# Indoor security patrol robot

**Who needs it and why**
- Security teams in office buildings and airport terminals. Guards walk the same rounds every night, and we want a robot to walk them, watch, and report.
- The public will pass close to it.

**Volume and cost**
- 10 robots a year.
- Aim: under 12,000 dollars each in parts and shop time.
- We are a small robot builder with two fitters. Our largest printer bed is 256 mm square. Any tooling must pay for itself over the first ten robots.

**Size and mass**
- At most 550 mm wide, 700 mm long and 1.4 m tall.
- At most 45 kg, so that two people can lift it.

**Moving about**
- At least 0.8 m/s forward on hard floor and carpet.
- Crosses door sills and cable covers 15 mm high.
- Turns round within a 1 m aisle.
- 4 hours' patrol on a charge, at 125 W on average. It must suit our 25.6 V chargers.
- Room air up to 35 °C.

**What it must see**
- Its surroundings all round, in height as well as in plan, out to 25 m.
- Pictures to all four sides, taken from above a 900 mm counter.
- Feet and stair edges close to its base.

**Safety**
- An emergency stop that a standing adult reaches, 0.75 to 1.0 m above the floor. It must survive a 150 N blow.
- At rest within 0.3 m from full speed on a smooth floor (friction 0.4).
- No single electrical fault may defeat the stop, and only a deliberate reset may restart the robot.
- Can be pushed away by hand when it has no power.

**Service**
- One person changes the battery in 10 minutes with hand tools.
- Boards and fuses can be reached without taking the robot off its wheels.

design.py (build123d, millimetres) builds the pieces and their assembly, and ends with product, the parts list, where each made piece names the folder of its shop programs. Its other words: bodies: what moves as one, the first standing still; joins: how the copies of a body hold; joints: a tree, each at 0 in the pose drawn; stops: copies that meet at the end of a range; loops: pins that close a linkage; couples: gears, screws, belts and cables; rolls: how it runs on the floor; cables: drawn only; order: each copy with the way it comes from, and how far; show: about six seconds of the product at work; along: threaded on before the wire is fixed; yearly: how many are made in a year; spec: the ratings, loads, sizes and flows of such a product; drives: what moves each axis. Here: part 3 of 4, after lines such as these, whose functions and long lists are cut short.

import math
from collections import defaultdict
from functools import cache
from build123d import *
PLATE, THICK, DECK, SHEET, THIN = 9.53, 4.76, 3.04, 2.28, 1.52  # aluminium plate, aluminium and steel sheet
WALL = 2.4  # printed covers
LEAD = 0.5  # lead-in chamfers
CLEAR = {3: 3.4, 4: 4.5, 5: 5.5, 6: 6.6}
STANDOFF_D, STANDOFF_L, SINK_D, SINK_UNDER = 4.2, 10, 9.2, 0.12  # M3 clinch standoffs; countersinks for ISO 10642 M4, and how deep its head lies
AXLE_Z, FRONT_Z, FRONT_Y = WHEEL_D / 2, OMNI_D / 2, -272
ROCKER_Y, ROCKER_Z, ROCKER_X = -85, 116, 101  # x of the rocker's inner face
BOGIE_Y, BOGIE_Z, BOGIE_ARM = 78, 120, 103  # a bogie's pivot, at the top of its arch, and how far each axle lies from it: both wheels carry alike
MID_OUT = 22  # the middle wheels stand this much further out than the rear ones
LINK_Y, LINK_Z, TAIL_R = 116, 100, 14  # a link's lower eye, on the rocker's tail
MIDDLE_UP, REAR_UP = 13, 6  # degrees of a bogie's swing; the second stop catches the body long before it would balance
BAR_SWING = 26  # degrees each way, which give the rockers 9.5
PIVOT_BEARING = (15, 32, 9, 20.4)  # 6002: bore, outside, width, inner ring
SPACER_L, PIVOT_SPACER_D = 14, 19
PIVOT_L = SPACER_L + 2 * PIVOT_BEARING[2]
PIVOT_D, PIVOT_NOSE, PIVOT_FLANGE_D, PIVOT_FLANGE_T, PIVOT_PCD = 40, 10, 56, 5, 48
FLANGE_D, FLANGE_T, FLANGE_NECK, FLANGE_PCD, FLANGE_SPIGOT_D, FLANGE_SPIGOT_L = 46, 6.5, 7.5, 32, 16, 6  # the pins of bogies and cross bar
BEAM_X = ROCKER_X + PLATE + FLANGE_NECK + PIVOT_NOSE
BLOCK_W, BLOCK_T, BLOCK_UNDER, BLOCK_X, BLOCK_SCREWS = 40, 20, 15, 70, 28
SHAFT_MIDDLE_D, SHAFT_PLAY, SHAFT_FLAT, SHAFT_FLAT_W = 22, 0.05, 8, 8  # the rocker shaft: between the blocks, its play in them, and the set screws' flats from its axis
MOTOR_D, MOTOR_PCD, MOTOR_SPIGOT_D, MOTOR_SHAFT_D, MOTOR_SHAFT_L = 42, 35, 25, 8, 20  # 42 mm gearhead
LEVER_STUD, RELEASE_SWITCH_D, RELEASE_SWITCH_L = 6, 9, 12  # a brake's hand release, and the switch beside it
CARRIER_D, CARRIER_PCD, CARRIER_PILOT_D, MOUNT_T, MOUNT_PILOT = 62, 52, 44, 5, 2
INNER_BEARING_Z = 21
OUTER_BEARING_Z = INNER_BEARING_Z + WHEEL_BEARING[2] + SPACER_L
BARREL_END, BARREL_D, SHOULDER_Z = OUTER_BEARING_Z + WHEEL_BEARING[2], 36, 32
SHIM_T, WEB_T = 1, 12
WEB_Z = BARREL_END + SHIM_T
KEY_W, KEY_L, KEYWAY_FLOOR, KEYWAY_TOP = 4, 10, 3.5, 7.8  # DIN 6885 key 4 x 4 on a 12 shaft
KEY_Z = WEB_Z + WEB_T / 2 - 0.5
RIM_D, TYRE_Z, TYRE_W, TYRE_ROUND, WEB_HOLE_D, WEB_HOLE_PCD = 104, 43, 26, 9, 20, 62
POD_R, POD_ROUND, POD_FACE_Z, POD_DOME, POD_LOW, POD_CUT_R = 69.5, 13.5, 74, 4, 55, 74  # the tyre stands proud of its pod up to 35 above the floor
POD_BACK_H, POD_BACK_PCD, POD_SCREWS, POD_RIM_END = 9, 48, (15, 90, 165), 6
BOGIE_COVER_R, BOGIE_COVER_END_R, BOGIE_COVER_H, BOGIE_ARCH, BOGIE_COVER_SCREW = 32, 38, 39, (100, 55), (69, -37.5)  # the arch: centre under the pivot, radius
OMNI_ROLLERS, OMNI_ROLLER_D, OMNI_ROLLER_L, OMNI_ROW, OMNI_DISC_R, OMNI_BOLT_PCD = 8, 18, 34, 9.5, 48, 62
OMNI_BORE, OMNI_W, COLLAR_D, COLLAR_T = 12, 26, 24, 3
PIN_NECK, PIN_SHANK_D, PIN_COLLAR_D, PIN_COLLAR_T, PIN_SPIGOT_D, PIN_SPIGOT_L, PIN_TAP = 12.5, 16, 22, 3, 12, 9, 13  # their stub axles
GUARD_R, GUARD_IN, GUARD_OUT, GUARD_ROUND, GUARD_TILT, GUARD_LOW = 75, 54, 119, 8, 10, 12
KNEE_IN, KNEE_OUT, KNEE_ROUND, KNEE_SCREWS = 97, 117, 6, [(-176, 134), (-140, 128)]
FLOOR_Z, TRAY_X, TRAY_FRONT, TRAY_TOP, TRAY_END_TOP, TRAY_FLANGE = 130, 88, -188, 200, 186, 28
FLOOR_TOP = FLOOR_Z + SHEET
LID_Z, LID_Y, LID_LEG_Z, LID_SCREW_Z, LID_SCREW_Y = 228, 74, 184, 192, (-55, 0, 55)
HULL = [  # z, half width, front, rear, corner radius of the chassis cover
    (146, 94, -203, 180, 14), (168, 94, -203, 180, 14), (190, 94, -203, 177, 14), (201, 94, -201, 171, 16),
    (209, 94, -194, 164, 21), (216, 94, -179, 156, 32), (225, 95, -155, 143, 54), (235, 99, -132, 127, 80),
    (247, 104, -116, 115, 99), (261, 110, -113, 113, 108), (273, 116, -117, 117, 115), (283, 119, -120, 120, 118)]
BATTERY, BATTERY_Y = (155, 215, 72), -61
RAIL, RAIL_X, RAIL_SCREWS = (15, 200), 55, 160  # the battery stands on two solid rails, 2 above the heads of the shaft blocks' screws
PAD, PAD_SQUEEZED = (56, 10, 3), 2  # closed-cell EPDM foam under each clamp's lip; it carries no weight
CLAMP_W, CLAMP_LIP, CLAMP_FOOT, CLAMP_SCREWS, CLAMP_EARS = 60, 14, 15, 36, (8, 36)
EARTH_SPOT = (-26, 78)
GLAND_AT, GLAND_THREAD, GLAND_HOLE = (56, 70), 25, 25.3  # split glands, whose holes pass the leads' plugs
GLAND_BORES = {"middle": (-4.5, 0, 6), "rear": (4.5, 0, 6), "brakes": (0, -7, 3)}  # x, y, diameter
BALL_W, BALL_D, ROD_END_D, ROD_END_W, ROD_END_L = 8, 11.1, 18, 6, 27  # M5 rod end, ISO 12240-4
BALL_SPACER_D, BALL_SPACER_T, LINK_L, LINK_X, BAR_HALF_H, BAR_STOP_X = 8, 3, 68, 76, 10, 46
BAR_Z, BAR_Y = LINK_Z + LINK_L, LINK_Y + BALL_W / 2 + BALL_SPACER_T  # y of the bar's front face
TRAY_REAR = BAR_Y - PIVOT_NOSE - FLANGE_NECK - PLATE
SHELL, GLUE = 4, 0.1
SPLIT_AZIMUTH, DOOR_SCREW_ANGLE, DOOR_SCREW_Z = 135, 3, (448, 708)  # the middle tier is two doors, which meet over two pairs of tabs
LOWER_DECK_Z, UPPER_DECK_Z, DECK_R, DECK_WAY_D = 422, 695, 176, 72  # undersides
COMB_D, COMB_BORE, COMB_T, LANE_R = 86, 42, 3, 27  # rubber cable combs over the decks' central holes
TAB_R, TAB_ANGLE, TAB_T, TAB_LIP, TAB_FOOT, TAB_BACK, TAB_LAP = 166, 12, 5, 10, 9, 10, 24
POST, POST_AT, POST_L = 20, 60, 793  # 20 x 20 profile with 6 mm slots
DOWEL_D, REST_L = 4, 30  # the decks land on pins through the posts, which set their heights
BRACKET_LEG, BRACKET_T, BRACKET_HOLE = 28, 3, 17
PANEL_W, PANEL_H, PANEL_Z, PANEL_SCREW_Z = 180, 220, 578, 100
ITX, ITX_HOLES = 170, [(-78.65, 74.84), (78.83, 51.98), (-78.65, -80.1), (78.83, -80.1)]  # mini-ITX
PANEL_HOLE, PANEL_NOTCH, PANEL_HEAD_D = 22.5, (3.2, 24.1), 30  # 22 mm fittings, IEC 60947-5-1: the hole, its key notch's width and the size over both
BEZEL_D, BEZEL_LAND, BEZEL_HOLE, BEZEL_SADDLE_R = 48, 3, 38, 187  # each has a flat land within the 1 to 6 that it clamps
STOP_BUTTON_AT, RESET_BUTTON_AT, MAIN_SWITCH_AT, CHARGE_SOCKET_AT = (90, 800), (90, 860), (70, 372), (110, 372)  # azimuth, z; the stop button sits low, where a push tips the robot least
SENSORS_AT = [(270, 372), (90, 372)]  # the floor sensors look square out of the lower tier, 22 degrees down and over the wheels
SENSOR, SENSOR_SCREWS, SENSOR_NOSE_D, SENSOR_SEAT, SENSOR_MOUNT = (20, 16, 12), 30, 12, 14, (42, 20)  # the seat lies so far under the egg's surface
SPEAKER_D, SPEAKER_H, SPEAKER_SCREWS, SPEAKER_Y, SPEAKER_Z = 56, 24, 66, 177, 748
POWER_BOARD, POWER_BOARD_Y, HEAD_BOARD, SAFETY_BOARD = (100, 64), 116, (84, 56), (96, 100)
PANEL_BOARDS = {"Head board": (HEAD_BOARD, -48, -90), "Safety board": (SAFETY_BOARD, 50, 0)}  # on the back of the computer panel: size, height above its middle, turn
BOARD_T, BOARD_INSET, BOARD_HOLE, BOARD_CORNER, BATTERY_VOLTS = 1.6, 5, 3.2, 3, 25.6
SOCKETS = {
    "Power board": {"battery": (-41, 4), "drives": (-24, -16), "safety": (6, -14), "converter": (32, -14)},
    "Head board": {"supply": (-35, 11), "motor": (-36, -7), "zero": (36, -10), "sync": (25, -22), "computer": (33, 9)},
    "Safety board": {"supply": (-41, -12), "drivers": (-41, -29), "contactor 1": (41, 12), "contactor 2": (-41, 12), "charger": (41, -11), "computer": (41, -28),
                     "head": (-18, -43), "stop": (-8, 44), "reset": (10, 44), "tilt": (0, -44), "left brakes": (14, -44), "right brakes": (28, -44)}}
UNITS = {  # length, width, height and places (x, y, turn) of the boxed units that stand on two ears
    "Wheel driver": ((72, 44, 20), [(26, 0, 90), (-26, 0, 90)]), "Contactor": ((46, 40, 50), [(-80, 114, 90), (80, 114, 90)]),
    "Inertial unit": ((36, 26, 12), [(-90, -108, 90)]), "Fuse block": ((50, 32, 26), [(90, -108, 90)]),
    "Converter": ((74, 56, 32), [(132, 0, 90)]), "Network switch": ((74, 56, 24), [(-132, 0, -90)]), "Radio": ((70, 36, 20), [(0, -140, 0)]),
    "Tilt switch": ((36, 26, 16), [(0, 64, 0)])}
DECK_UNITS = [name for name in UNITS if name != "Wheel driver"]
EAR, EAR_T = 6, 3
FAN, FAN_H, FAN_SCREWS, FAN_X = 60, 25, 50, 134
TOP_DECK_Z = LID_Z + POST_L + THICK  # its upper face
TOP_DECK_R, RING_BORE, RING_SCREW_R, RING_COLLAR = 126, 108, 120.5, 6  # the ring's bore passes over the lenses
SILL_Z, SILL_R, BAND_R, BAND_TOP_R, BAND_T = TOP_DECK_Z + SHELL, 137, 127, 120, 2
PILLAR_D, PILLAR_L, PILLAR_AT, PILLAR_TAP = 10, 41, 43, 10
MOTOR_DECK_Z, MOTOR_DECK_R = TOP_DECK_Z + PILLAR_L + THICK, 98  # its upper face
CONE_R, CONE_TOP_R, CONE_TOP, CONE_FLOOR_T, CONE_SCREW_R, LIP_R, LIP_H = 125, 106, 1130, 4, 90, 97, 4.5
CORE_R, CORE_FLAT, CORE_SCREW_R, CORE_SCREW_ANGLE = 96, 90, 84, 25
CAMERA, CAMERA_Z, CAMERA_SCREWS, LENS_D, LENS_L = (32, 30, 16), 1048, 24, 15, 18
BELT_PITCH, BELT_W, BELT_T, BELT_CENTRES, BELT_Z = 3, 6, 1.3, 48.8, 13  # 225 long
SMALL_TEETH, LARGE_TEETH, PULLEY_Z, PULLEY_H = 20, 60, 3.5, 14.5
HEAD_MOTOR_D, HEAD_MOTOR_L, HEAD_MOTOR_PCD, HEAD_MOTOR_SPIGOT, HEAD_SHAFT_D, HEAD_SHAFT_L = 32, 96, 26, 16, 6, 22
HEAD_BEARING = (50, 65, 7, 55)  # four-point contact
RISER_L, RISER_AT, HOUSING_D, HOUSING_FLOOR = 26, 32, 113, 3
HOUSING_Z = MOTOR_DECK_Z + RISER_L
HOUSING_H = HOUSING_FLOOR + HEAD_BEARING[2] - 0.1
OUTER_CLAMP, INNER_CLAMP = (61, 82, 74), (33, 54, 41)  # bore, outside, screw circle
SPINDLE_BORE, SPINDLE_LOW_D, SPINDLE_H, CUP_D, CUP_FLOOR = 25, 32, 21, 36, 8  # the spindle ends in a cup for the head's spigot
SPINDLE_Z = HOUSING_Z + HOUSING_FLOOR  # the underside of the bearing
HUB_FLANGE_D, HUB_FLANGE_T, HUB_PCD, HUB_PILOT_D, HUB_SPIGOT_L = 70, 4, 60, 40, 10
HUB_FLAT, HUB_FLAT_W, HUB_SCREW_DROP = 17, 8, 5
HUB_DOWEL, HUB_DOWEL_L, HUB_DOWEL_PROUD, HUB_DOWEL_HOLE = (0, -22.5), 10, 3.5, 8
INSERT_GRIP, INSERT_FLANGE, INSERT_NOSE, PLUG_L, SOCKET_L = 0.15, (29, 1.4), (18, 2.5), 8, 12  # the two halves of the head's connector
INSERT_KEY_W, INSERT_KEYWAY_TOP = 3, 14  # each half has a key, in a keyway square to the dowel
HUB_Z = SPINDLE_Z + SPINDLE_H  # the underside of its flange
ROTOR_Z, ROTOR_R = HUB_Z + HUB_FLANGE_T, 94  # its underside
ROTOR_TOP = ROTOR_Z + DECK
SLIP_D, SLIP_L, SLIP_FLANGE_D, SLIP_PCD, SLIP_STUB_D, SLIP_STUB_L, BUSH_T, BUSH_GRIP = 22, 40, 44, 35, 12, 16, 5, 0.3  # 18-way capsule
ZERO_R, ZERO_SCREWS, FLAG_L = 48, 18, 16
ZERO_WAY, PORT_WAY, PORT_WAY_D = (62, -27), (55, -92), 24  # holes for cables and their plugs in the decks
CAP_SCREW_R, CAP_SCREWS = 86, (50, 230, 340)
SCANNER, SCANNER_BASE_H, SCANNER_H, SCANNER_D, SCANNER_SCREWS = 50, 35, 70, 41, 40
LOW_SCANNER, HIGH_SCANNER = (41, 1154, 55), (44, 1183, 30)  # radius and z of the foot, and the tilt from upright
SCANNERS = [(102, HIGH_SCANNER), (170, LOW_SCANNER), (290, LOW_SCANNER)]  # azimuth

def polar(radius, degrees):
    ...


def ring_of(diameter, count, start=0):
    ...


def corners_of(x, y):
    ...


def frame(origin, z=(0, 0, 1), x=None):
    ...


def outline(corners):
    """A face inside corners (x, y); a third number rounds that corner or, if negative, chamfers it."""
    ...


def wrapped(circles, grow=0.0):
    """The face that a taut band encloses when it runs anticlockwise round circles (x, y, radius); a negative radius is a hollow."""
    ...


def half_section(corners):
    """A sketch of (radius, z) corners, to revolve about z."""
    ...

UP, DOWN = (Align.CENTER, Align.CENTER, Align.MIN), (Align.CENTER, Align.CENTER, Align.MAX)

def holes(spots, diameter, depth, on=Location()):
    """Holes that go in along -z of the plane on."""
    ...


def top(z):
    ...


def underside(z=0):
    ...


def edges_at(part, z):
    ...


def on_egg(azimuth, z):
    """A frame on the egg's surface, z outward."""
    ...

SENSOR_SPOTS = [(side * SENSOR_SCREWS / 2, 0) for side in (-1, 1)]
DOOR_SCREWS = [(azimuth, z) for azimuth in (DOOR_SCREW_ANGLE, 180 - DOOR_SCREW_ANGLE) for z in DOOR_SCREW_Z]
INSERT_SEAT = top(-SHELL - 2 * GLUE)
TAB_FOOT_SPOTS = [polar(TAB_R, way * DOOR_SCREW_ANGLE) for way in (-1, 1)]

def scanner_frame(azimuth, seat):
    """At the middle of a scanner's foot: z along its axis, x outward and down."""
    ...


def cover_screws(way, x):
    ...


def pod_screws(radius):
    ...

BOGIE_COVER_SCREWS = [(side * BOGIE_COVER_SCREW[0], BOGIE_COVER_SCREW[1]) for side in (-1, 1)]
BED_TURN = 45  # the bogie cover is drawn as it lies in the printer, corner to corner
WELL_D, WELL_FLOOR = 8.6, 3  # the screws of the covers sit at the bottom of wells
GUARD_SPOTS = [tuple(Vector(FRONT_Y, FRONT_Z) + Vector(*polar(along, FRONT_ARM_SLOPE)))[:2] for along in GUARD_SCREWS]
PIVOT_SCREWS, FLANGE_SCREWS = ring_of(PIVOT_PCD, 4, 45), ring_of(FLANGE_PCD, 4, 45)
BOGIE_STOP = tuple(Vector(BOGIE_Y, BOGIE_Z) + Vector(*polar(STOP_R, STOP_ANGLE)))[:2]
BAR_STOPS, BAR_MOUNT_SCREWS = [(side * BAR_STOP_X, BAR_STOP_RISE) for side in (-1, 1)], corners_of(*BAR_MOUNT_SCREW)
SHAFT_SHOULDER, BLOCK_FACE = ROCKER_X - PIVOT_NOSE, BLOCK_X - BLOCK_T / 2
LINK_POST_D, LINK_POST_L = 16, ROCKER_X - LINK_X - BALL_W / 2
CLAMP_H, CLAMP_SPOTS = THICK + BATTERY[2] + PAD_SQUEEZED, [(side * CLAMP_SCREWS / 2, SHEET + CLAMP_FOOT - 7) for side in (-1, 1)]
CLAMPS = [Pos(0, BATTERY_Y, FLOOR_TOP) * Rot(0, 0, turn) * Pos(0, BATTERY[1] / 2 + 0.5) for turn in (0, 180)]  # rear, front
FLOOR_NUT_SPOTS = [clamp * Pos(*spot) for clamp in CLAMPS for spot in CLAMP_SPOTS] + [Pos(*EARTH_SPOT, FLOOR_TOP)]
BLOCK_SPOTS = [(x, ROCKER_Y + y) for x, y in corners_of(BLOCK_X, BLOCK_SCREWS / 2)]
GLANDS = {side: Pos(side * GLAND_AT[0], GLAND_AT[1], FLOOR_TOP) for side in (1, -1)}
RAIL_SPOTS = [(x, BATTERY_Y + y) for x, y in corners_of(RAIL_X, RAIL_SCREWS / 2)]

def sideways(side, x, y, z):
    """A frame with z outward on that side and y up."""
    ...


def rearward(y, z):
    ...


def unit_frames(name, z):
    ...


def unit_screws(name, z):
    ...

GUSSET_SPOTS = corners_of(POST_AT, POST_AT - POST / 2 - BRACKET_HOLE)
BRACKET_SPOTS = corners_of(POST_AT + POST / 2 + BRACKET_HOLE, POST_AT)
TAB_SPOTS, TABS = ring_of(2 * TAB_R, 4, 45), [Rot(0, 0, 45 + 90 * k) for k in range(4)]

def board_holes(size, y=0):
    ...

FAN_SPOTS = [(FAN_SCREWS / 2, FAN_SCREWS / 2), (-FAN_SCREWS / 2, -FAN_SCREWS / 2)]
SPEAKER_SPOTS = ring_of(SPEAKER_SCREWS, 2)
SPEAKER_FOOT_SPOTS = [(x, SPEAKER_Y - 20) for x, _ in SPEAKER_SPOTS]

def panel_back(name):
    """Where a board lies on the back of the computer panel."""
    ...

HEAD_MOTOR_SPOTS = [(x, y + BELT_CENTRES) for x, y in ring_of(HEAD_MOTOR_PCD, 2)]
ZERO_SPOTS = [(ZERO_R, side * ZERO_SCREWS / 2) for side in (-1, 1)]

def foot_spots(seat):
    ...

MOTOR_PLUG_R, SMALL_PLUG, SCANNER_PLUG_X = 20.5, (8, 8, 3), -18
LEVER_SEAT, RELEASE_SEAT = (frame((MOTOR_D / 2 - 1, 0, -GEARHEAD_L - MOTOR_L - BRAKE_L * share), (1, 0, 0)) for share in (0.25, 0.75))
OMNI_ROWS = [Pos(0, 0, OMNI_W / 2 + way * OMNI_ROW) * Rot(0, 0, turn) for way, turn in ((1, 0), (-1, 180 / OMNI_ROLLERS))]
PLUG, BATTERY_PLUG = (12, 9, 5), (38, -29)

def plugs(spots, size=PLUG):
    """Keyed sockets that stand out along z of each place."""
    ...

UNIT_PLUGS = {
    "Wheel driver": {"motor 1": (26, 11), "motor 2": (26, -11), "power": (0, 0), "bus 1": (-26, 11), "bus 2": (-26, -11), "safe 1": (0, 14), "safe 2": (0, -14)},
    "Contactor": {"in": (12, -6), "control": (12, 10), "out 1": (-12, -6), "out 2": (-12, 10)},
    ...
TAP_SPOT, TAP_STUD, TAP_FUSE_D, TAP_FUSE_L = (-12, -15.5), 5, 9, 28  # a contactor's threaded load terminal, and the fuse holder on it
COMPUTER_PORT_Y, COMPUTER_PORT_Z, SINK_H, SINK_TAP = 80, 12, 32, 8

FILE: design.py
FITTING_L, FITTING_KEY = 36, (3, 12.6, 2.5)  # the key: width, reach from the axis, length


def panel_fitting(front):
    """A keyed 22 mm body through the bezel, with the given corners outside it."""
    with BuildPart() as fitting:
        revolve(half_section([(0, -FITTING_L), (10, -FITTING_L), (10, -14), (11, -14), (11, 0), (PANEL_HEAD_D / 2, 0), *front]), Axis.Z)
        width, reach, length = FITTING_KEY
        with Locations((0, reach, 0)):
            Box(width, 2, length, align=(Align.CENTER, Align.MAX, Align.MAX))
    return fitting.part


def make_stop_button():
    return panel_fitting([(PANEL_HEAD_D / 2, 6), (10, 8), (10, 14), (20, 16), (20, 25, 5), (0, 28)])


def make_reset_button():
    return panel_fitting([(PANEL_HEAD_D / 2, 6, -1), (11, 6), (11, 5), (0, 5)])


def make_main_switch():
    return panel_fitting([(PANEL_HEAD_D / 2, 4, -1), (9, 4), (9, 9, -1), (0, 9)])


def make_charge_socket():
    return panel_fitting([(PANEL_HEAD_D / 2, 3, -1), (9.5, 3), (9.5, -10), (8, -10), (8, 1), (0, 1)])


CAMERA_PLUG = frame((0, -CAMERA[1] / 2, -CAMERA[2] / 2), (0, -1, 0), (1, 0, 0))


def make_camera():
    with BuildPart() as camera:
        Box(*CAMERA, align=DOWN)
        revolve(half_section([(0, 0), (LENS_D / 2, 0), (LENS_D / 2, 10), (LENS_D / 2 - 1, 10), (LENS_D / 2 - 1, 13), (LENS_D / 2, 13), (LENS_D / 2, LENS_L, -1), (5, LENS_L), (0, LENS_L + 1.5)]), Axis.Z)
        holes([(side * CAMERA_SCREWS / 2, 0) for side in (-1, 1)], 3, 6)
        plugs([CAMERA_PLUG], SMALL_PLUG)
    return camera.part


def make_head_motor():
    r = HEAD_MOTOR_D / 2
    with BuildPart() as motor:
        revolve(half_section([(3.2, 2), (HEAD_MOTOR_SPIGOT / 2, 2), (HEAD_MOTOR_SPIGOT / 2, 0), (r, 0), (r, -28), (r - 1.5, -28), (r - 1.5, 18 - HEAD_MOTOR_L),
                              (r, 18 - HEAD_MOTOR_L), (r, -HEAD_MOTOR_L, 2), (0, -HEAD_MOTOR_L), (0, -6), (3.2, -6)]), Axis.Z)
        holes(ring_of(HEAD_MOTOR_PCD, 2), 3, 7)
        plugs([underside(-HEAD_MOTOR_L)])
    return motor.part


def tip_radius(teeth):
    return teeth * BELT_PITCH / math.tau - 0.38


PULLEY_SCREW_Z = 2.6


def pulley(teeth, bore, boss):
    """Flanged, with a boss below that takes a set screw."""
    r, low, high = tip_radius(teeth), BELT_Z - PULLEY_Z - BELT_W / 2 - 0.5, BELT_Z - PULLEY_Z + BELT_W / 2 + 0.5
    with BuildPart() as part:
        revolve(half_section([(bore / 2, 0), (boss / 2, 0), (boss / 2, low - 0.8), (r + 2, low - 0.8), (r + 2, low), (r, low), (r, high), (r + 2, high), (r + 2, PULLEY_H), (bore / 2, PULLEY_H)]), Axis.Z)
        holes(ring_of(2 * r - 0.6, teeth), 1.8, high - low, top(high))
        holes([(0, 0)], 3, (boss - bore) / 2 + 1, frame((boss / 2, 0, PULLEY_SCREW_Z), (1, 0, 0)))
    return part.part


def make_belt():
    wheels = [(0, 0, tip_radius(LARGE_TEETH)), (0, BELT_CENTRES, tip_radius(SMALL_TEETH))]
    with BuildPart() as belt:
        extrude(wrapped(wheels, BELT_T), BELT_W / 2, both=True)
        extrude(wrapped(wheels), BELT_W / 2, both=True, mode=Mode.SUBTRACT)
    return belt.part


def make_slip_ring():
    with BuildPart() as ring:
        revolve(half_section([(0, -SLIP_L), (SLIP_D / 2, -SLIP_L), (SLIP_D / 2, -2.5), (SLIP_FLANGE_D / 2, -2.5), (SLIP_FLANGE_D / 2, 0), (SLIP_STUB_D / 2 + 0.1, 0),
                              (SLIP_STUB_D / 2 + 0.1, -8), (0, -8)]), Axis.Z)
        holes(ring_of(SLIP_PCD, 3, 30), CLEAR[3], 2.5)
    return ring.part


def connector_half(length, middle):
    """A keyed push-in body under a flange; z = 0 is the face that the flange lies on. The key's tapered end leads into its keyway before the body grips."""
    r, (flange_d, flange_t), key = (SPINDLE_BORE + INSERT_GRIP) / 2, INSERT_FLANGE, INSERT_KEY_W / 2 - 0.02
    with BuildPart() as half:
        revolve(half_section([(0, -length), (r - 0.3, -length), (r, 3 - length), (r, 0), (flange_d / 2, 0), (flange_d / 2, flange_t), *middle]), Axis.Z)
        extrude(Plane.YZ.offset(r - 1) * outline([(-key, 0), (-key, -length, -LEAD), (key, -length, -LEAD), (key, 0)]), INSERT_KEYWAY_TOP - 0.2 - (r - 1))
    return half.part


def make_head_socket():
    r, rim = INSERT_NOSE[0] / 2 + 0.1, INSERT_FLANGE[1]
    return connector_half(SOCKET_L, [(r, rim, -LEAD), (r, rim - INSERT_NOSE[1]), (0, rim - INSERT_NOSE[1])])


def make_head_plug():
    r, tip = INSERT_NOSE[0] / 2, SPINDLE_H - HUB_SPIGOT_L - CUP_FLOOR - INSERT_FLANGE[1] + INSERT_NOSE[1]
    return connector_half(PLUG_L, [(r, INSERT_FLANGE[1]), (r, tip, -LEAD), (0, tip)])


def make_zero_switch():
    with BuildPart() as switch:
        with BuildSketch():
            SlotOverall(ZERO_SCREWS + 7, 7, rotation=90)
        extrude(amount=2.5)
        Box(13, 6, 12, align=UP)
        with Locations((0, 0, 3.5)):
            Box(5.5, 6, 12, align=UP, mode=Mode.SUBTRACT)
        holes([(0, y) for _, y in ZERO_SPOTS], CLEAR[3], 2.5, top(2.5))
    return switch.part


def make_scanner():
    r = SCANNER_D / 2
    with BuildPart() as scanner:
        with BuildSketch():
            RectangleRounded(SCANNER, SCANNER, 8)
        extrude(amount=SCANNER_BASE_H)
        fillet(edges_at(scanner, SCANNER_BASE_H), 3)
        revolve(half_section([(0, SCANNER_BASE_H), (r, SCANNER_BASE_H), (r, 46), (r - 1, 46), (r - 2, 62), (r - 0.5, 62), (r - 0.5, SCANNER_H, 4), (0, SCANNER_H)]), Axis.Z)
        holes([(0, side * SCANNER_SCREWS / 2) for side in (-1, 1)], 3, 6, underside())
        plugs([Pos(SCANNER_PLUG_X, 0) * underside()], SMALL_PLUG)
    return scanner.part


# ================================================================ where each copy goes, on which body, and in which order
places, bodies, joins, screws = defaultdict(list), defaultdict(list, chassis=[]), [], {}
SIDES = {1: "left", -1: "right"}
FLIP = Rot(180, 0, 0)


def axis_of(place):
    return Plane(place).z_dir


def rounded(vector):
    return [round(v, 4) + 0.0 for v in vector]


def copy(piece, place, body="chassis"):
    places[piece].append(place)
    bodies[body].append(f"{piece}-{len(places[piece])}")
    return last(piece)


def last(piece):
    return f"{piece}-{len(places[piece])}"


def put(copies, way=None, travel=60):
    step = {"put": [copies] if isinstance(copies, str) else copies}
    return [{**step, "from": rounded(way), "travel": travel} if way is not None else step]


def fit(piece, spots, body="chassis", way=None, travel=60, join=None):
    """Copies of a piece, each of which comes along its own z unless a way is given; join is (how, to which copy)."""
    lots = defaultdict(list)
    for spot in spots if isinstance(spots, list) else [spots]:
        lots[tuple(rounded(axis_of(spot) if way is None else way))].append(copy(piece, spot, body))
        if join:
            joins.append([last(piece), join[1], join[0]])
    return [step for direction, lot in lots.items() for step in put(lot, direction, travel)]

def screwed(kind, size, length, spots, on=Location(), body="chassis"):
    """Every screw that goes into metal gets medium thread locker."""
    name = f"{kind} screw M{size}x{length}" if kind != "Tapping" else "Tapping screw"
    screws[name] = ({"Cap": "ISO4762", "Button": "ISO7380", "Countersunk": "ISO10642", "Tapping": "TAPPING"}[kind], size, length)
    return fit(name, [on * (s if isinstance(s, Location) else Pos(*s)) for s in spots], body, travel=length + 4)


def washered(length, spots):
    """M4 button screws on large washers, over slots and wide holes."""
    return fit("Large washer M4", spots, travel=10) + screwed("Button", 4, length, [spot * top(1) for spot in spots])


def clinched(size, spots, sheet, body="chassis"):
    return fit(f"Clinch nut M{size}", spots, body, travel=8, join=("press", sheet))


def group(name, steps, way, travel):
    """Steps that are done aside, and the step that brings the result."""
    return [{"group": name, "steps": steps}] + put("@" + name, way, travel)


def bearing_pair(kind, spacer, at, starts, housing, outer_body, inner_body):
    """Two ball bearings that are pressed into a housing from its two ends, with a spacer between their inner rings."""
    steps, rings = [], []
    for way, z in zip((-1, 1), starts):
        pair = [copy(f"{kind} outer ring", at * top(z), outer_body), copy(f"{kind} inner ring", at * top(z), inner_body)]
        joins.append([pair[0], housing, "press"])
        rings.append(pair[1])
        steps += put(pair, axis_of(at) * way, 30)
        if way < 0:
            steps += fit(spacer, at * top(starts[1] - SPACER_L), inner_body, travel=30)
    return steps, rings


def pivot(at, body, shaft, shaft_body):
    """A housing with its bearings, screwed into a plate."""
    housing = copy("Pivot housing", at, body)
    steps, rings = bearing_pair("Pivot bearing", "Pivot spacer", at, (0, PIVOT_L - PIVOT_BEARING[2]), housing, body, shaft_body)
    joins.extend([ring, shaft, "press"] for ring in rings)
    return group(housing, put(housing) + steps, axis_of(at), 30) + screwed("Cap", 4, 12, PIVOT_SCREWS, at * top(PIVOT_NOSE + PLATE + PIVOT_FLANGE_T), body)


def pivot_nut(at, body):
    return fit("Pivot washer", at * top(PIVOT_L), body, travel=20) + fit("Lock nut M8", at * top(PIVOT_L + COLLAR_T), body, travel=16)


def pivot_pin(at, body):
    back = at * underside(-PIN_NECK - PLATE)
    return fit("Pivot pin", at, body, travel=14) + fit("Large washer M6", back, body, travel=10) + screwed("Button", 6, 12, [(0, 0)], back * top(1.6), body)


def flanged_pin(at, body):
    return fit("Flanged pin", at, body, travel=10) + screwed("Cap", 5, 16, FLANGE_SCREWS, at * underside(-FLANGE_NECK - PLATE), body)


def wheel_module(side, y, reach, name, bogie):
    """The axle is pressed into the carrier's bearings first, with the outer one's inner ring on an anvil; the gearmotor then slides in by hand."""
    at = sideways(side, BEAM_X + PLATE + reach, y, AXLE_Z)
    out, seat, across = axis_of(at), at * top(SHOULDER_Z), Plane(at).x_dir
    case = at * Rot(0, 0, 0 if side * (BOGIE_Y - y) > 0 else 180)  # the socket looks toward the bogie's pivot
    carrier = copy("Wheel carrier", at, bogie)
    bearings, rings = bearing_pair("Wheel bearing", "Bearing spacer", at, (INNER_BEARING_Z, OUTER_BEARING_Z), carrier, bogie, name)
    module = put(carrier) + bearings + fit("Wheel axle", at, name, -out, 70)
    joins.extend([ring, last("Wheel axle"), "press"] for ring in rings)
    motor = [copy("Braked wheel motor", case, bogie), copy("Braked wheel motor shaft", at, name)]
    mounted = put(motor) + fit("Motor cup" if reach else "Motor plate", at, bogie) + screwed("Cap", 4, 12, ring_of(MOTOR_PCD, 4), at * top(MOUNT_T + MOUNT_PILOT), bogie)
    module += group(name + " motor", mounted, -out, 30)
    steps = group(name + " drive", module, out, 160) + screwed("Cap", 4, 60 if reach else 40, ring_of(CARRIER_PCD, 4, 45), seat, bogie)
    steps += fit("Release switch", case * RELEASE_SEAT, bogie, travel=LEVER_STUD + 4) + fit("Brake lever", case * LEVER_SEAT, bogie, travel=LEVER_STUD + 4)
    steps += fit("Pod back", at, bogie) + screwed("Button", 3, 8, ring_of(POD_BACK_PCD, 2), seat * top(WALL), bogie)
    steps += fit("Shim", at * top(BARREL_END), name, travel=20) + fit("Key", at * frame((KEYWAY_FLOOR, 0, KEY_Z), (1, 0, 0), (0, 0, 1)), name, across, 10)
    hub = copy("Wheel hub", at, name)
    steps += group(name, put(hub) + fit("Tyre", at * top(TYRE_Z + TYRE_W / 2), name, travel=35, join=("glue", hub)), out, 40)
    steps += fit("Large washer M5", at * top(WEB_Z + WEB_T), name, travel=15) + screwed("Button", 5, 12, [(0, 0)], at * top(WEB_Z + WEB_T + 1.2), name)
    steps += fit("Wheel pod", at, bogie) + screwed("Tapping", 2.9, 9.5, pod_screws(POD_R), at, bogie)
    wheels[name] = {"on": bogie, "at": at, "motor": motor, "tyres": [last("Tyre")], "switch": case * RELEASE_SEAT * top(RELEASE_SWITCH_L)}
    return steps


def running_gear(side):
    """A rocker with its omni wheel, and its bogie with two driven wheels."""
    hand, out = SIDES[side], Vector(side, 0, 0)
    rocker, bogie, front = f"{hand} rocker", f"{hand} bogie", f"{hand} front wheel"
    on_rocker = lambda spots, x: [sideways(side, x, *spot) for spot in spots]
    edgewise = lambda x, y, z: frame((x if side > 0 else -x - PLATE, y, z), (1, 0, 0), (0, 1, 0))  # the same plate serves both sides
    plate = copy("Rocker", edgewise(ROCKER_X, 0, 0), rocker)
    axis = sideways(side, SHAFT_SHOULDER, ROCKER_Y, ROCKER_Z)
    hinge = sideways(side, BEAM_X - PIVOT_NOSE, BOGIE_Y, BOGIE_Z)
    omni = frame((side * (ROCKER_X - PIN_NECK), FRONT_Y, FRONT_Z), -out, (0, 0, -1))
    steps = put(plate) + pivot(axis, rocker, "Rocker shaft-1", "chassis") + pivot_pin(omni, rocker)
    sleeve = copy("Omni wheel bearing", omni, rocker)
    joins.append([sleeve, last("Pivot pin"), "press"])
    rollers = [copy("Omni rollers", omni * row, front) for row in OMNI_ROWS]
    steps += put([sleeve, copy("Omni wheel", omni, front), *rollers, *[copy("Omni bolt", omni * Pos(*spot), front) for spot in ring_of(OMNI_BOLT_PCD, 4, 20)]], -out, 50)
    steps += fit("Axle collar", omni * top(OMNI_W), rocker, travel=20) + fit("Lock nut M8", omni * top(OMNI_W + COLLAR_T), rocker, travel=16)
    wheels[front] = {"on": rocker, "at": omni * top(OMNI_W / 2), "tyres": rollers}
    upright = frame((0, 0, 0), (1, 0, 0), (0, 1, 0))
    steps += fit(f"{hand.title()} guard", upright, rocker, (0, *polar(1, 90 - GUARD_TILT)), 120) + fit(f"{hand.title()} knee cover", upright, rocker, out, 30)
    steps += screwed("Button", 4, 10, on_rocker(GUARD_SPOTS + KNEE_SCREWS, ROCKER_X + PLATE + WELL_FLOOR), body=rocker) + flanged_pin(hinge, rocker)
    eye = link_eyes(side)[0]
    steps += fit("Stop pin", on_rocker([BOGIE_STOP], ROCKER_X + PLATE), rocker, travel=14) + fit("Link post", eye * top(-BALL_W / 2 - LINK_POST_L), rocker, travel=10)
    steps = group(rocker, steps, out, 120) + pivot_nut(axis, "chassis") + screwed("Cap", 5, 40, [(0, 0)], eye * top(BALL_W / 2), rocker)
    face = sideways(side, BEAM_X, BOGIE_Y, BOGIE_Z)
    beam = put(copy("Bogie beam", edgewise(BEAM_X, BOGIE_Y, BOGIE_Z), bogie)) + pivot(hinge, bogie, last("Flanged pin"), rocker)
    stops.extend({"joint": bogie, "at": angle, "between": [last("Stop pin"), last("Bogie beam")]} for angle in (-MIDDLE_UP, REAR_UP))
    steps += group(bogie, beam, out, 60) + pivot_nut(hinge, rocker)
    steps += fit("Bogie cover", face * Rot(0, 0, -BED_TURN), bogie) + screwed("Button", 4, 10, BOGIE_COVER_SCREWS, face * top(PLATE + WELL_FLOOR), bogie)
    steps += fit("Pivot cap", face * top(BOGIE_COVER_H), bogie, travel=10, join=("glue", last("Bogie cover")))
    return steps + wheel_module(side, BOGIE_Y - BOGIE_ARM, MID_OUT, f"{hand} middle wheel", bogie) + wheel_module(side, BOGIE_Y + BOGIE_ARM, 0, f"{hand} rear wheel", bogie)


def link_eyes(side):
    """The eyes of the rod from a rocker's tail up to the cross bar, square to each other."""
    return frame((side * LINK_X, LINK_Y, LINK_Z), (-side, 0, 0), (0, 0, 1)), frame((side * LINK_X, LINK_Y, BAR_Z), (0, -1, 0), (0, 0, -1))


def link(side):
    """It is hung on the cross bar on the bench."""
    hand, (lower, upper) = SIDES[side], link_eyes(side)
    name, middle = f"{hand} link", Pos(side * LINK_X, LINK_Y, LINK_Z + LINK_L / 2)
    rod = put(copy("Link rod", middle, name))
    for eye, body, way in ((lower, f"{hand} rocker", -1), (upper, "cross bar", 1)):
        rod += fit("Thin nut M5", middle * frame((0, 0, way * (LINK_L / 2 - ROD_END_L)), (0, 0, -way)), name, (0, 0, way), 16)
        rod += put([copy("Rod end", eye, name), copy("Rod end ball", eye, body)], (0, 0, way), 14)
    steps = fit("Ball spacer", upper * top(-BALL_W / 2 - BALL_SPACER_T), "cross bar", travel=10) + group(name, rod, axis_of(upper), 20)
    return steps + screwed("Button", 5, 20, [(0, 0)], upper * top(BALL_W / 2), "cross bar")


def post_brackets(plate, z, thickness, spots, turns):
    """Corner brackets on a plate whose top is at z, and what fastens them to the posts: (on the plate, slot nuts, screws)."""
    brackets = [Pos(x, y, z) * Rot(0, 0, turn) * Pos(-BRACKET_HOLE, 0) for (x, y), turn in zip(spots, turns)]
    faces = [bracket * frame((0, 0, BRACKET_HOLE), (1, 0, 0), (0, 1, 0)) for bracket in brackets]
    nuts = clinched(5, [Pos(*spot) * underside(z - thickness) for spot in spots], plate)
    return (nuts + fit("Corner bracket", brackets, travel=40) + screwed("Button", 5, 10, spots, top(z + BRACKET_T)),
            fit("Slot nut", faces, way=(0, 0, 1), travel=LID_Z + POST_L - z), screwed("Button", 5, 8, [face * top(BRACKET_T) for face in faces]))


def boxed(name, z):
    return fit(name, unit_frames(name, z), travel=40) + screwed("Button", 4, 8, unit_screws(name, z + EAR_T))


def standoffs(spots, on, plate):
    return fit("Standoff M3x10", [on * Pos(*spot) for spot in spots], way=-axis_of(on), travel=14, join=("press", plate))


def board_on(name, spots, on, centre=(0, 0)):
    return fit(name, on * Pos(*centre, STANDOFF_L), travel=30) + screwed("Button", 3, 6, spots, on * top(STANDOFF_L + BOARD_T))


def fitting(name, spot, shell):
    """A 22 mm fitting with its ring nut, on a bezel that is bonded in the shell."""
    at = on_egg(*spot) * top(GLUE)
    return fit("Switch bezel", at, travel=20, join=("glue", shell)) + fit(name, at * top(BEZEL_LAND), travel=50) + fit("Ring nut", at * FLIP, travel=36)


wheels, stops, order = {}, [], []

# chassis box, rocker shaft and cross bar
order += put(copy("Chassis tray", Location()))
order += clinched(4, [spot * underside(-SHEET) for spot in FLOOR_NUT_SPOTS + cover_screws(1, TRAY_X) + cover_screws(-1, TRAY_X)], "Chassis tray-1")
# the blocks go onto the shaft first, against its shoulders, so that it holds them in line while they are screwed under the floor
shaft = put(copy("Rocker shaft", sideways(1, 0, ROCKER_Y, ROCKER_Z))) + fit("Shaft block", [sideways(side, BLOCK_FACE, ROCKER_Y, ROCKER_Z) for side in SIDES], travel=80)
shaft += fit("Set screw M5x6", [Pos(side * BLOCK_X, ROCKER_Y, ROCKER_Z - SHAFT_FLAT - 6) * FLIP for side in SIDES], travel=10)
order += group("rocker shaft", shaft, (0, 0, -1), 30) + screwed("Button", 5, 12, BLOCK_SPOTS, top(FLOOR_TOP))
BAR_PIVOT, BAR_MOUNT = rearward(BAR_Y - PIVOT_NOSE, BAR_Z), rearward(TRAY_REAR, BAR_Z)
order += group("bar mount", put(copy("Bar mount", BAR_MOUNT)) + flanged_pin(BAR_PIVOT, "chassis")
               + fit("Stop pin", [BAR_MOUNT * Pos(*spot, PLATE) for spot in BAR_STOPS], travel=14), (0, 1, 0), 30)
order += screwed("Button", 5, 10, [Pos(*spot) * underside(-SHEET) for spot in BAR_MOUNT_SCREWS], BAR_MOUNT)
bar = put(copy("Cross bar", BAR_PIVOT * top(PIVOT_NOSE), "cross bar")) + pivot(BAR_PIVOT, "cross bar", "Flanged pin-1", "chassis")
order += group("cross bar", bar + link(1) + link(-1), (0, 1, 0), 60)
order += pivot_nut(BAR_PIVOT, "chassis") + screwed("Button", 4, 6, [EARTH_SPOT], top(FLOOR_TOP))
order += fit("Cable gland", list(GLANDS.values()), travel=15) + fit("Gland nut", [gland * underside(-SHEET) for gland in GLANDS.values()], travel=12)
order += fit("Battery rail", [Pos(side * RAIL_X, BATTERY_Y, FLOOR_TOP) for side in SIDES], travel=80) + screwed("Button", 4, 6, [Pos(*spot) * underside(FLOOR_Z) for spot in RAIL_SPOTS])
stops += [{"joint": "cross bar", "at": way * BAR_SWING, "between": ["Cross bar-1", f"Stop pin-{pin}"]} for way, pin in ((-1, 1), (1, 2))]

# rockers, bogies and wheels
for side in SIDES:
    order += running_gear(side)

# the battery's seat, and the lid with posts and drivers
def battery_clamp(at):
    clamp = put(copy("Battery clamp", at)) + fit("Battery pad", at * Pos(0, (PAD[1] + 1) / 2 - CLAMP_LIP) * underside(CLAMP_H), travel=10, join=("glue", last("Battery clamp")))
    return group(last("Battery clamp"), clamp, (0, 0, 1), 90) + screwed("Button", 4, 8, CLAMP_SPOTS, at * top(SHEET))


def cover(name, way, travel):
    return fit(name, Location(), way=(0, way, 0), travel=travel) + screwed("Countersunk", 4, 12, cover_screws(way, HULL[0][1] - SINK_UNDER))


order += battery_clamp(CLAMPS[0])
LID_SPOTS = [(side, y) for side in SIDES for y in LID_SCREW_Y]
mast = put(copy("Chassis lid", Location()))
mast += fit("Post", [Pos(*spot, LID_Z) for spot in corners_of(POST_AT, POST_AT)], travel=20)
mast += screwed("Button", 5, 16, [Pos(*spot) * underside(LID_Z - THICK) for spot in corners_of(POST_AT, POST_AT)])
gussets, nuts, bolts = post_brackets("Chassis lid-1", LID_Z, THICK, GUSSET_SPOTS, (-90, -90, 90, 90))
order += group("mast", mast + nuts + gussets + bolts + boxed("Wheel driver", LID_Z), (0, 0, 1), 50)
order += screwed("Button", 4, 8, [sideways(side, TRAY_X, y, LID_SCREW_Z) for side, y in LID_SPOTS])


# lower tier and deck
def tab_with_inserts(name, tab, screw_z):
    """The tabs under the doors' edges get an insert for each door."""
    steps = put(copy(name, tab))
    if tab in TABS[1::2]:
        steps += fit("Insert M4x6", [tab * on_egg(way * DOOR_SCREW_ANGLE, screw_z) * INSERT_SEAT for way in SIDES], travel=10, join=("press", last(name)))
    return steps


def deck_with_comb(name, z):
    """The slot nuts and rest pins that go into the posts first; the deck with its comb and brackets; the screws that hold it on the posts."""
    steps = put(copy(name, top(z))) + fit("Cable comb", top(z + THICK), travel=10, join=("glue", last(name)))
    brackets, seat, bolts = post_brackets(last(name), z + THICK, THICK, BRACKET_SPOTS, (0, 180, 180, 0))
    for k, (x, y) in enumerate(corners_of(POST_AT, POST_AT), 1):
        outward = Vector(0, y, 0).normalized()
        seat += fit("Dowel pin 4x30", frame(Vector(x, y, z - DOWEL_D / 2) - outward * REST_L / 2, outward), travel=REST_L, join=("press", f"Post-{k}"))
    return seat, steps + brackets, bolts


LOWER_TOP, UPPER_TOP = LOWER_DECK_Z + THICK, UPPER_DECK_Z + THICK
tier = put(copy("Lower shell", Location())) + fitting("Main switch", MAIN_SWITCH_AT, "Lower shell-1") + fitting("Charge socket", CHARGE_SOCKET_AT, "Lower shell-1")
SENSORS = [on_egg(*spot) * top(-SENSOR_SEAT) for spot in SENSORS_AT]
for at in SENSORS:
    steps = put(copy("Sensor mount", at)) + fit("Floor sensor", at, way=-axis_of(at), travel=20) + screwed("Tapping", 2.9, 9.5, SENSOR_SPOTS, at * underside(-EAR_T))
    tier += group(last("Sensor mount"), steps, -axis_of(at), 30)
    joins.append([last("Sensor mount"), "Lower shell-1", "glue"])
seat, deck, fixing = deck_with_comb("Lower deck", LOWER_DECK_Z)
deck += standoffs(board_holes(POWER_BOARD, POWER_BOARD_Y), top(LOWER_DECK_Z), "Lower deck-1")
for tab in TABS:
    steps = tab_with_inserts("Lower tab", tab, DOOR_SCREW_Z[0]) + fit("Insert M4x6", tab * Pos(TAB_R, 0, LOWER_DECK_Z), travel=12, join=("press", last("Lower tab")))
    deck += group(last("Lower tab"), steps, (0, 0, -1), 45)
    joins.append([last("Lower tab"), "Lower shell-1", "glue"])
deck += washered(12, [Pos(*spot, LOWER_TOP) for spot in TAB_SPOTS])
# the deck is the bonding jig: it goes into the tier until the tabs' ledges lie on the rim, and the tabs are slid out onto the adhesive and tightened
tier += group("lower deck", deck, (0, 0, 1), 50)
order += seat + group("lower tier", tier, (0, 0, 1), 750) + fixing
order += board_on("Power board", board_holes(POWER_BOARD, POWER_BOARD_Y), top(LOWER_DECK_Z), (0, POWER_BOARD_Y))
for name in DECK_UNITS:
    order += boxed(name, LOWER_TOP)
CONTACTOR_H = UNITS["Contactor"][0][2]
order += fit("Tap fuse", [at * Pos(*TAP_SPOT, CONTACTOR_H) for at in places["Contactor"]], travel=TAP_STUD + 4)

# computer, small boards and upper deck
PANEL = frame((0, -POST_AT - POST / 2, PANEL_Z), (0, -1, 0), (1, 0, 0))
for height in (-PANEL_SCREW_Z, PANEL_SCREW_Z):
    order += fit("Slot nut", [PANEL * Pos(side * POST_AT, height) for side in SIDES], way=(0, 0, 1), travel=560)
panel = put(copy("Computer panel", PANEL)) + standoffs(ITX_HOLES, PANEL, "Computer panel-1")
for name, (size, _, _) in PANEL_BOARDS.items():
    panel += standoffs(board_holes(size), PANEL * panel_back(name), "Computer panel-1")
order += group("panel", panel, (0, -1, 0), 50) + screwed("Button", 5, 8, corners_of(POST_AT, PANEL_SCREW_Z), PANEL * top(DECK)) + board_on("Computer", ITX_HOLES, PANEL)
SINK_FAN = PANEL * top(STANDOFF_L + BOARD_T + SINK_H)
order += fit("Fan", SINK_FAN, travel=30) + screwed("Button", 4, 30, FAN_SPOTS, SINK_FAN * top(FAN_H))
for name, (size, _, _) in PANEL_BOARDS.items():
    order += board_on(name, board_holes(size), PANEL * panel_back(name))
seat, deck, fixing = deck_with_comb("Upper deck", UPPER_DECK_Z)
deck += fit("Port grommet", [Pos(side * PORT_WAY[0], PORT_WAY[1], UPPER_DECK_Z) for side in SIDES], travel=15)
deck += fit("Baffle", underside(UPPER_DECK_Z), travel=15, join=("glue", "Upper deck-1"))
order += seat + group("upper deck", deck, (0, 0, 1), 340) + fixing
for side in SIDES:
    order += fit("Fan", Pos(side * FAN_X, 0) * underside(UPPER_DECK_Z), travel=30)
    order += screwed("Button", 4, 30, [Pos(*spot) * FLIP for spot in FAN_SPOTS], Pos(side * FAN_X, 0, UPPER_DECK_Z - FAN_H))
bracket = put(copy("Speaker bracket", Location())) + clinched(4, [rearward(SPEAKER_Y - DECK, SPEAKER_Z) * Pos(*spot) * FLIP for spot in SPEAKER_SPOTS], "Speaker bracket-1")
order += group("speaker bracket", bracket, (0, 0, 1), 20) + screwed("Button", 4, 8, SPEAKER_FOOT_SPOTS, top(UPPER_TOP + DECK))
order += fit("Speaker", rearward(SPEAKER_Y, SPEAKER_Z), travel=40) + screwed("Button", 4, 8, SPEAKER_SPOTS, rearward(SPEAKER_Y + EAR_T, SPEAKER_Z))
for tab in TABS:
    steps = tab_with_inserts("Middle tab", tab, DOOR_SCREW_Z[1])
    order += group(last("Middle tab"), steps, (0, 0, 1), 20) + screwed("Button", 4, 10, TAB_FOOT_SPOTS, tab * top(UPPER_TOP + TAB_T))

# top deck and cameras
PILLAR_SPOTS = corners_of(PILLAR_AT, PILLAR_AT)
deck = put(copy("Top deck", top(TOP_DECK_Z - THICK))) + fit("Pillar", [Pos(*spot, TOP_DECK_Z) for spot in PILLAR_SPOTS], travel=20)
deck += screwed("Button", 4, 12, [Pos(*spot) * underside(TOP_DECK_Z - THICK) for spot in PILLAR_SPOTS])
deck += fit("Port grommet", Pos(*ZERO_WAY) * underside(TOP_DECK_Z), travel=15)
order += group("top deck", deck, (0, 0, 1), 30) + screwed("Button", 5, 16, corners_of(POST_AT, POST_AT), top(TOP_DECK_Z))
CAMERAS = [Rot(0, 0, 90 * k) * frame((CORE_FLAT - WALL, 0, CAMERA_Z), (1, 0, 0), (0, 1, 0)) for k in range(4)]
core = put(copy("Camera core", top(TOP_DECK_Z)))
for camera in CAMERAS:
    core += fit("Camera", camera, way=-axis_of(camera), travel=30) + screwed("Button", 3, 6, [(side * CAMERA_SCREWS / 2, 0) for side in SIDES], camera * top(WALL))
order += group("cameras", core, (0, 0, 1), 60) + screwed("Button", 3, 8, ring_of(2 * CORE_SCREW_R, 2, CORE_SCREW_ANGLE), top(TOP_DECK_Z + 4))

# head drive
MOTOR_UNDER, SPINDLE, HOUSING_TOP = MOTOR_DECK_Z - THICK, top(SPINDLE_Z), HOUSING_Z + HOUSING_H
HEAD_MOTOR, PULLEYS, RISER_SPOTS = Pos(0, BELT_CENTRES, MOTOR_UNDER), top(MOTOR_DECK_Z + PULLEY_Z), corners_of(RISER_AT, RISER_AT)
drive = put(copy("Motor deck", top(MOTOR_UNDER))) + put([copy("Head motor", HEAD_MOTOR), copy("Head motor shaft", HEAD_MOTOR, "head motor")], (0, 0, -1), 30)
drive += screwed("Button", 3, 10, HEAD_MOTOR_SPOTS, top(MOTOR_DECK_Z)) + fit("Port grommet", Pos(*ZERO_WAY, MOTOR_UNDER), travel=15)
drive += put([copy("Slip ring", top(MOTOR_UNDER)), copy("Slip ring rotor", top(MOTOR_UNDER), "head")], (0, 0, -1), 30)
drive += screwed("Button", 3, 6, [Pos(*spot) * underside(MOTOR_UNDER - 2.5) for spot in ring_of(SLIP_PCD, 3, 30)])
drive += fit("Small pulley", Pos(0, BELT_CENTRES) * PULLEYS, "head motor", travel=25)
drive += fit("Set screw M3x4", PULLEYS * frame((HEAD_SHAFT_D / 2 - 0.5 + 4, BELT_CENTRES, PULLEY_SCREW_Z), (1, 0, 0)), "head motor", travel=8)
drive += fit("Riser", [Pos(*spot, MOTOR_DECK_Z) for spot in RISER_SPOTS], travel=20)
bearing = put(copy("Bearing housing", top(HOUSING_Z))) + put([copy("Head bearing outer ring", SPINDLE), copy("Head bearing inner ring", SPINDLE, "head")], (0, 0, 1), 15)
bearing += fit("Outer clamp", SPINDLE * top(HEAD_BEARING[2]), travel=15) + screwed("Button", 3, 8, ring_of(OUTER_CLAMP[2], 4), SPINDLE * top(HEAD_BEARING[2] + THIN))
bearing += fit("Spindle", SPINDLE, "head", travel=45, join=("press", "Head bearing inner ring-1")) + fit("Inner clamp", SPINDLE * top(-THIN), "head", (0, 0, -1), 35)
bearing += screwed("Button", 3, 6, [Pos(*spot) * underside(-THIN) for spot in ring_of(INNER_CLAMP[2], 4)], SPINDLE, "head")
LARGE_PULLEY = PULLEYS * Rot(0, 0, 180)  # its set screw bears opposite the keyway
bearing += fit("Large pulley", LARGE_PULLEY, "head", (0, 0, -1), 25) + fit("Set screw M3x4", LARGE_PULLEY * frame((SPINDLE_LOW_D / 2 + 3.99, 0, PULLEY_SCREW_Z), (1, 0, 0)), "head", travel=12)
bearing += fit("Drive bush", PULLEYS * top(1), "head", (0, 0, -1), 12, ("press", "Spindle-1"))
bearing += fit("Dowel pin 4x10", Pos(*HUB_DOWEL, HUB_Z + HUB_DOWEL_PROUD - HUB_DOWEL_L), "head", travel=12, join=("press", "Spindle-1"))
bearing += fit("Set screw M5x10", rearward(HUB_FLAT + 10, HUB_Z - HUB_SCREW_DROP), "head", travel=14)
bearing += fit("Zero switch", Pos(ZERO_R, 0, HOUSING_TOP), travel=20) + screwed("Button", 3, 8, ZERO_SPOTS, top(HOUSING_TOP + 2.5))
joins += [["Head bearing outer ring-1", "Bearing housing-1", "press"], ["Drive bush-1", "Slip ring rotor-1", "press"]]
# The belt is endless: it is hung on the large pulley as the spindle goes down, and looped over the small one with the motor slid in
drive += group("spindle", bearing, (0, 0, 1), 40) + [{"put": [copy("Belt", top(MOTOR_DECK_Z + BELT_Z))], "in_place": "wound"}]
drive += screwed("Cap", 4, 40, RISER_SPOTS, top(HOUSING_TOP))
# the slip ring's flying leads come up through the spindle and latch into the socket, which is then pushed home with its key in the keyway
drive += fit("Head socket", SPINDLE * top(CUP_FLOOR), "head", travel=30, join=("press", "Spindle-1"))
order += group("head drive", drive, (0, 0, 1), 120) + screwed("Button", 4, 12, PILLAR_SPOTS, top(MOTOR_DECK_Z))

# the upper tier goes over the finished head drive, so it comes off again with only head and cone removed
tier = put(copy("Upper shell", Location())) + fitting("Stop button", STOP_BUTTON_AT, "Upper shell-1") + fitting("Reset button", RESET_BUTTON_AT, "Upper shell-1")
for tab in TABS:
    tier += fit("Neck tab", tab, way=-Plane(tab).x_dir, travel=20, join=("glue", "Upper shell-1"))
    joins.append([last("Neck tab"), "Neck ring-1", "glue"])
tier += fit("Neck ring", Location(), travel=30)
order += group("upper tier", tier, (0, 0, 1), 420) + screwed("Countersunk", 4, 10, ring_of(2 * RING_SCREW_R, 4, 45), top(SILL_Z - SINK_UNDER))
neck = put(copy("Neck cone", Location())) + fit("Window band", Location(), way=(0, 0, -1), travel=20, join=("glue", "Neck cone-1"))
neck += fit("Visor", Location(), way=(0, -1, 0), travel=50, join=("glue", "Window band-1"))
order += group("neck", neck, (0, 0, 1), 110) + screwed("Button", 3, 8, ring_of(2 * CONE_SCREW_R, 4), top(MOTOR_DECK_Z + CONE_FLOOR_T))

# head: the scanners go into the upturned cap, and the rotor plate closes it
CAP_SPOTS = [Pos(*polar(CAP_SCREW_R, azimuth)) for azimuth in CAP_SCREWS]
head = put(copy("Head cap", Location(), "head")) + fit("Insert M3x5", [spot * underside(ROTOR_TOP) for spot in CAP_SPOTS], "head", travel=10, join=("press", "Head cap-1"))

for azimuth, seat in SCANNERS:
    at = scanner_frame(azimuth, seat)
    bracket = copy("High bracket" if seat is HIGH_SCANNER else "Low bracket", Rot(0, 0, azimuth), "head")
    unit = put(bracket) + clinched(3, [Rot(0, 0, azimuth) * Pos(*spot, ROTOR_TOP + SHEET) for spot in foot_spots(seat)], bracket, "head") + fit("Scanner", at, "head", travel=20)
    unit += screwed("Button", 3, 6, [Pos(0, side * SCANNER_SCREWS / 2) * underside(-SHEET) for side in SIDES], at, "head")
    head += [{"group": last("Scanner"), "steps": unit}, {"put": ["@" + last("Scanner")], "path": [rounded(axis_of(at) * (-70 if seat is HIGH_SCANNER else -32)), [0, 0, -110]]}]
rotor = put(copy("Rotor plate", top(ROTOR_Z), "head")) + fit("Rotor hub", top(HUB_Z), "head", (0, 0, -1), 15) + screwed("Button", 4, 8, ring_of(HUB_PCD, 3, 48), top(ROTOR_TOP), "head")
rotor += screwed("Button", 3, FLAG_L, [(ZERO_R, 0)], top(ROTOR_TOP), "head")
head += group("rotor", rotor, (0, 0, -1), 25) + screwed("Button", 3, 8, [spot * underside(ROTOR_Z) for spot in CAP_SPOTS], body="head")
head += screwed("Button", 3, 8, [Rot(0, 0, azimuth) * Pos(*spot) * underside(ROTOR_Z) for azimuth, seat in SCANNERS for spot in foot_spots(seat)], body="head")
head += fit("Head plug", underside(HUB_Z - HUB_SPIGOT_L), "head", travel=15, join=("press", "Rotor hub-1"))
# the head drops on its dowel and the connector mates by itself; the set screw, which waits in the spindle, is then tightened through the cone
order += group("head", head, (0, 0, 1), 50)


# last, and first off again for service: the doors, the battery and the two covers
for turn in (SPLIT_AZIMUTH, SPLIT_AZIMUTH + 180):
    door = put(copy("Middle shell", Rot(0, 0, turn))) + fit("Seam strip", Rot(0, 0, turn - 4), way=(*polar(-1, turn), 0), travel=30, join=("glue", last("Middle shell")))
    order += group(last("Middle shell"), door, (*polar(1, turn + 90), 0), 240)
    order += washered(12, [Rot(0, 0, turn) * on_egg(*spot) for spot in DOOR_SCREWS])
BATTERY_AT = Pos(0, BATTERY_Y, FLOOR_TOP + THICK)
order += [{"put": [copy("Battery", BATTERY_AT)], "path": [[0, -20, 0], [0, 0, 10], [0, -380, 0]]}]  # over the front guards, down, and under the rear clamp
order += battery_clamp(CLAMPS[1]) + cover("Front cover", -1, 360) + cover("Rear cover", 1, 220)

# ================================================================ cables
# Rails
#   25.6 V, 25 A peak: battery (own 30 A fuse and protection) - main switch - power board, which fuses three circuits:
#     20 A through two contactors in series to the two wheel drivers; 7.5 A to the converter; 4 A to the safety board, where 1 A guards the stop chain.
#   Precharge, 1.2 A at most: the first contactor's load side - 2 A tap fuse - the safety board's PTC, timed switch and resistor - 2 A tap fuse - the drivers.
#     So it lies behind the 20 A fuse and the first contactor, and it is switched off 1.5 s after a reset, or at once by a stop.
#   Safe 25.6 V, 3 A: safety board - the auxiliary contacts of both contactors - head board, and the drivers' enable and brake supply.
#   12 V, 10 A: converter - fuse block: 5 A to the computer, 2 A through the slip ring to the scanners, 1 A each to network switch and radio.
#   5 V, 0.5 A: a step-down module on the head board (encoder, zero switch, 3.3 V logic) and on the safety board; cameras, floor sensors and inertial unit live on USB.
#   The charge socket has its own lead to the battery's charging port (10 A fuse), so the robot charges while it is off.
#   One plated screw hole of the power board ties the frame to ground; the coated tray has a wire and a stud of its own.
# Drivers and inputs
#   Wheel motors, 5 A peak each, with their encoders and brakes (0.25 A each): the driver of their side (2 x 6 A, two brake outputs), by one hybrid lead each.
#   The drivers and the battery's gauge share one CAN bus to the computer.
#   Head motor, 2 A peak, and its encoder: H-bridge and quadrature input of the head board. Zero switch and each scanner's own sync pulse: head board; USB to the computer.
#   Scanners: each has its own port of the network switch. The slip ring's 18 ways: 3 x 4 Ethernet, 3 sync, 12 V, ground and screen.
#   Floor sensors: USB. They see the floor from 0.12 m ahead of the nose, across the tracks of all the tyres; the computer halts for what they find within 0.6 m, or for an edge.
#   Fans and loudspeaker: headers of the computer. One fan blows into its heat sink; two draw air in under the chassis covers and drive it through the upper deck and out at the back.
#   Stop button: each channel feeds a self-holding, force-guided relay of the safety board and through it one contactor. Both channels are fed through the tilt switch
#   and the four brakes' release switches, so the robot neither runs nor resets with a brake held off, or beyond 10 degrees. A 200 ms watchdog on the computer's beat
#   and the charger's plug drop the relays too. So a stop takes supply and enable from all five drives and the spring brakes close; the computer stays on.
#   Only the reset button starts them again, and only if both relays and both contactors have opened. The second contactor closes 0.4 s after the drivers
#   have reached 79% of the battery's voltage, and opens if they fall below it: with the 20 A fuse blown or a driver shorted, the brakes stay shut.
# A lead is drawn as one cord with all its cores, from socket to socket, without its plugs
BEND, PLUG_H = 3.6, 8  # a bend's radius in diameters; where a lead leaves a board's socket
ROTOR_LEAD_R, COIL_R, COIL_LEAN = 8.5, 10, 80
cables = []


def way(d, corners, body):
    """Points and directions along straight runs between corners, with a bend at each."""
    points = [Vector(c) for c in corners]
    runs = [(b - a).normalized() for a, b in zip(points, points[1:])]
    stations = [(points[0], runs[0])]
    for corner, into, out in zip(points[1:], runs, runs[1:]):
        half, radius = math.radians(into.get_angle(out)) / 2, BEND * d
        if half < 0.02:
            continue
        reach = radius * math.tan(half)
        middle = corner + (out - into).normalized() * radius * (1 / math.cos(half) - 1)
        stations += [(corner - into * reach, into), *[(middle, (into + out).normalized())] * (half > 0.3), (corner + out * reach, out)]
    return [[body, [round(v, 2) for v in point], rounded(direction)] for point, direction in stations + [(points[-1], runs[-1])]]


def lead(d, start, start_run, between, end_run, end, body="chassis", finish="black rubber"):
    """A cable between two plugs; it leaves each along the plug's z, straight for that run."""
    corners = [start.position, start.position + axis_of(start) * start_run, *between, end.position + axis_of(end) * end_run, end.position]
    cables.append({"d": d, "finish": finish, "through": way(d, [c for k, c in enumerate(corners) if k == 0 or Vector(c) != Vector(corners[k - 1])], body)})


def socket(board, name):
    return places[board][0] * Pos(*SOCKETS[board][name], BOARD_T + PLUG_H)


def plug(unit, name, which=0):
    return places[unit][which] * Pos(*UNIT_PLUGS[unit][name], UNITS[unit][0][2] + PLUG[2])


def lane(deck_z, azimuth, *heights):
    """Corners on the upright line through a keyhole of a deck's comb, so far above the deck."""
    return [(*polar(LANE_R, azimuth), deck_z + height) for height in heights]


def port(x, row):
    """On the computer's upper (1) or lower (-1) row of sockets."""
    return places["Computer"][0] * frame((x, row * COMPUTER_PORT_Y, COMPUTER_PORT_Z), (0, row, 0))


def terminal(piece, x=0):
    return places[piece][0] * Pos(x, 0) * underside(-FITTING_L)


def battery_plug(side):
    return BATTERY_AT * Pos(side * BATTERY_PLUG[0], BATTERY_PLUG[1], BATTERY[2] + PLUG[2])


def slip_lead(azimuth):
    return Pos(*polar(7.5, azimuth)) * underside(MOTOR_UNDER - SLIP_L)


def gland_bore(side, name):
    x, y, _ = GLAND_BORES[name]
    return side * (GLAND_AT[0] + x), GLAND_AT[1] + y


RED, BLUE, GREY, YELLOW = "#a8281e rubber", "#2f5f9e rubber", "#8b8f93 rubber", "#d9b21a rubber"
LOW, HIGH, RISE_Y = LOWER_DECK_Z, UPPER_DECK_Z, LID_Y + 10  # the leads from the glands rise behind the lid
LOOP_Z, RELEASE_LOOP = AXLE_Z - 12, (64, 38)  # bellies of the loops under the floor
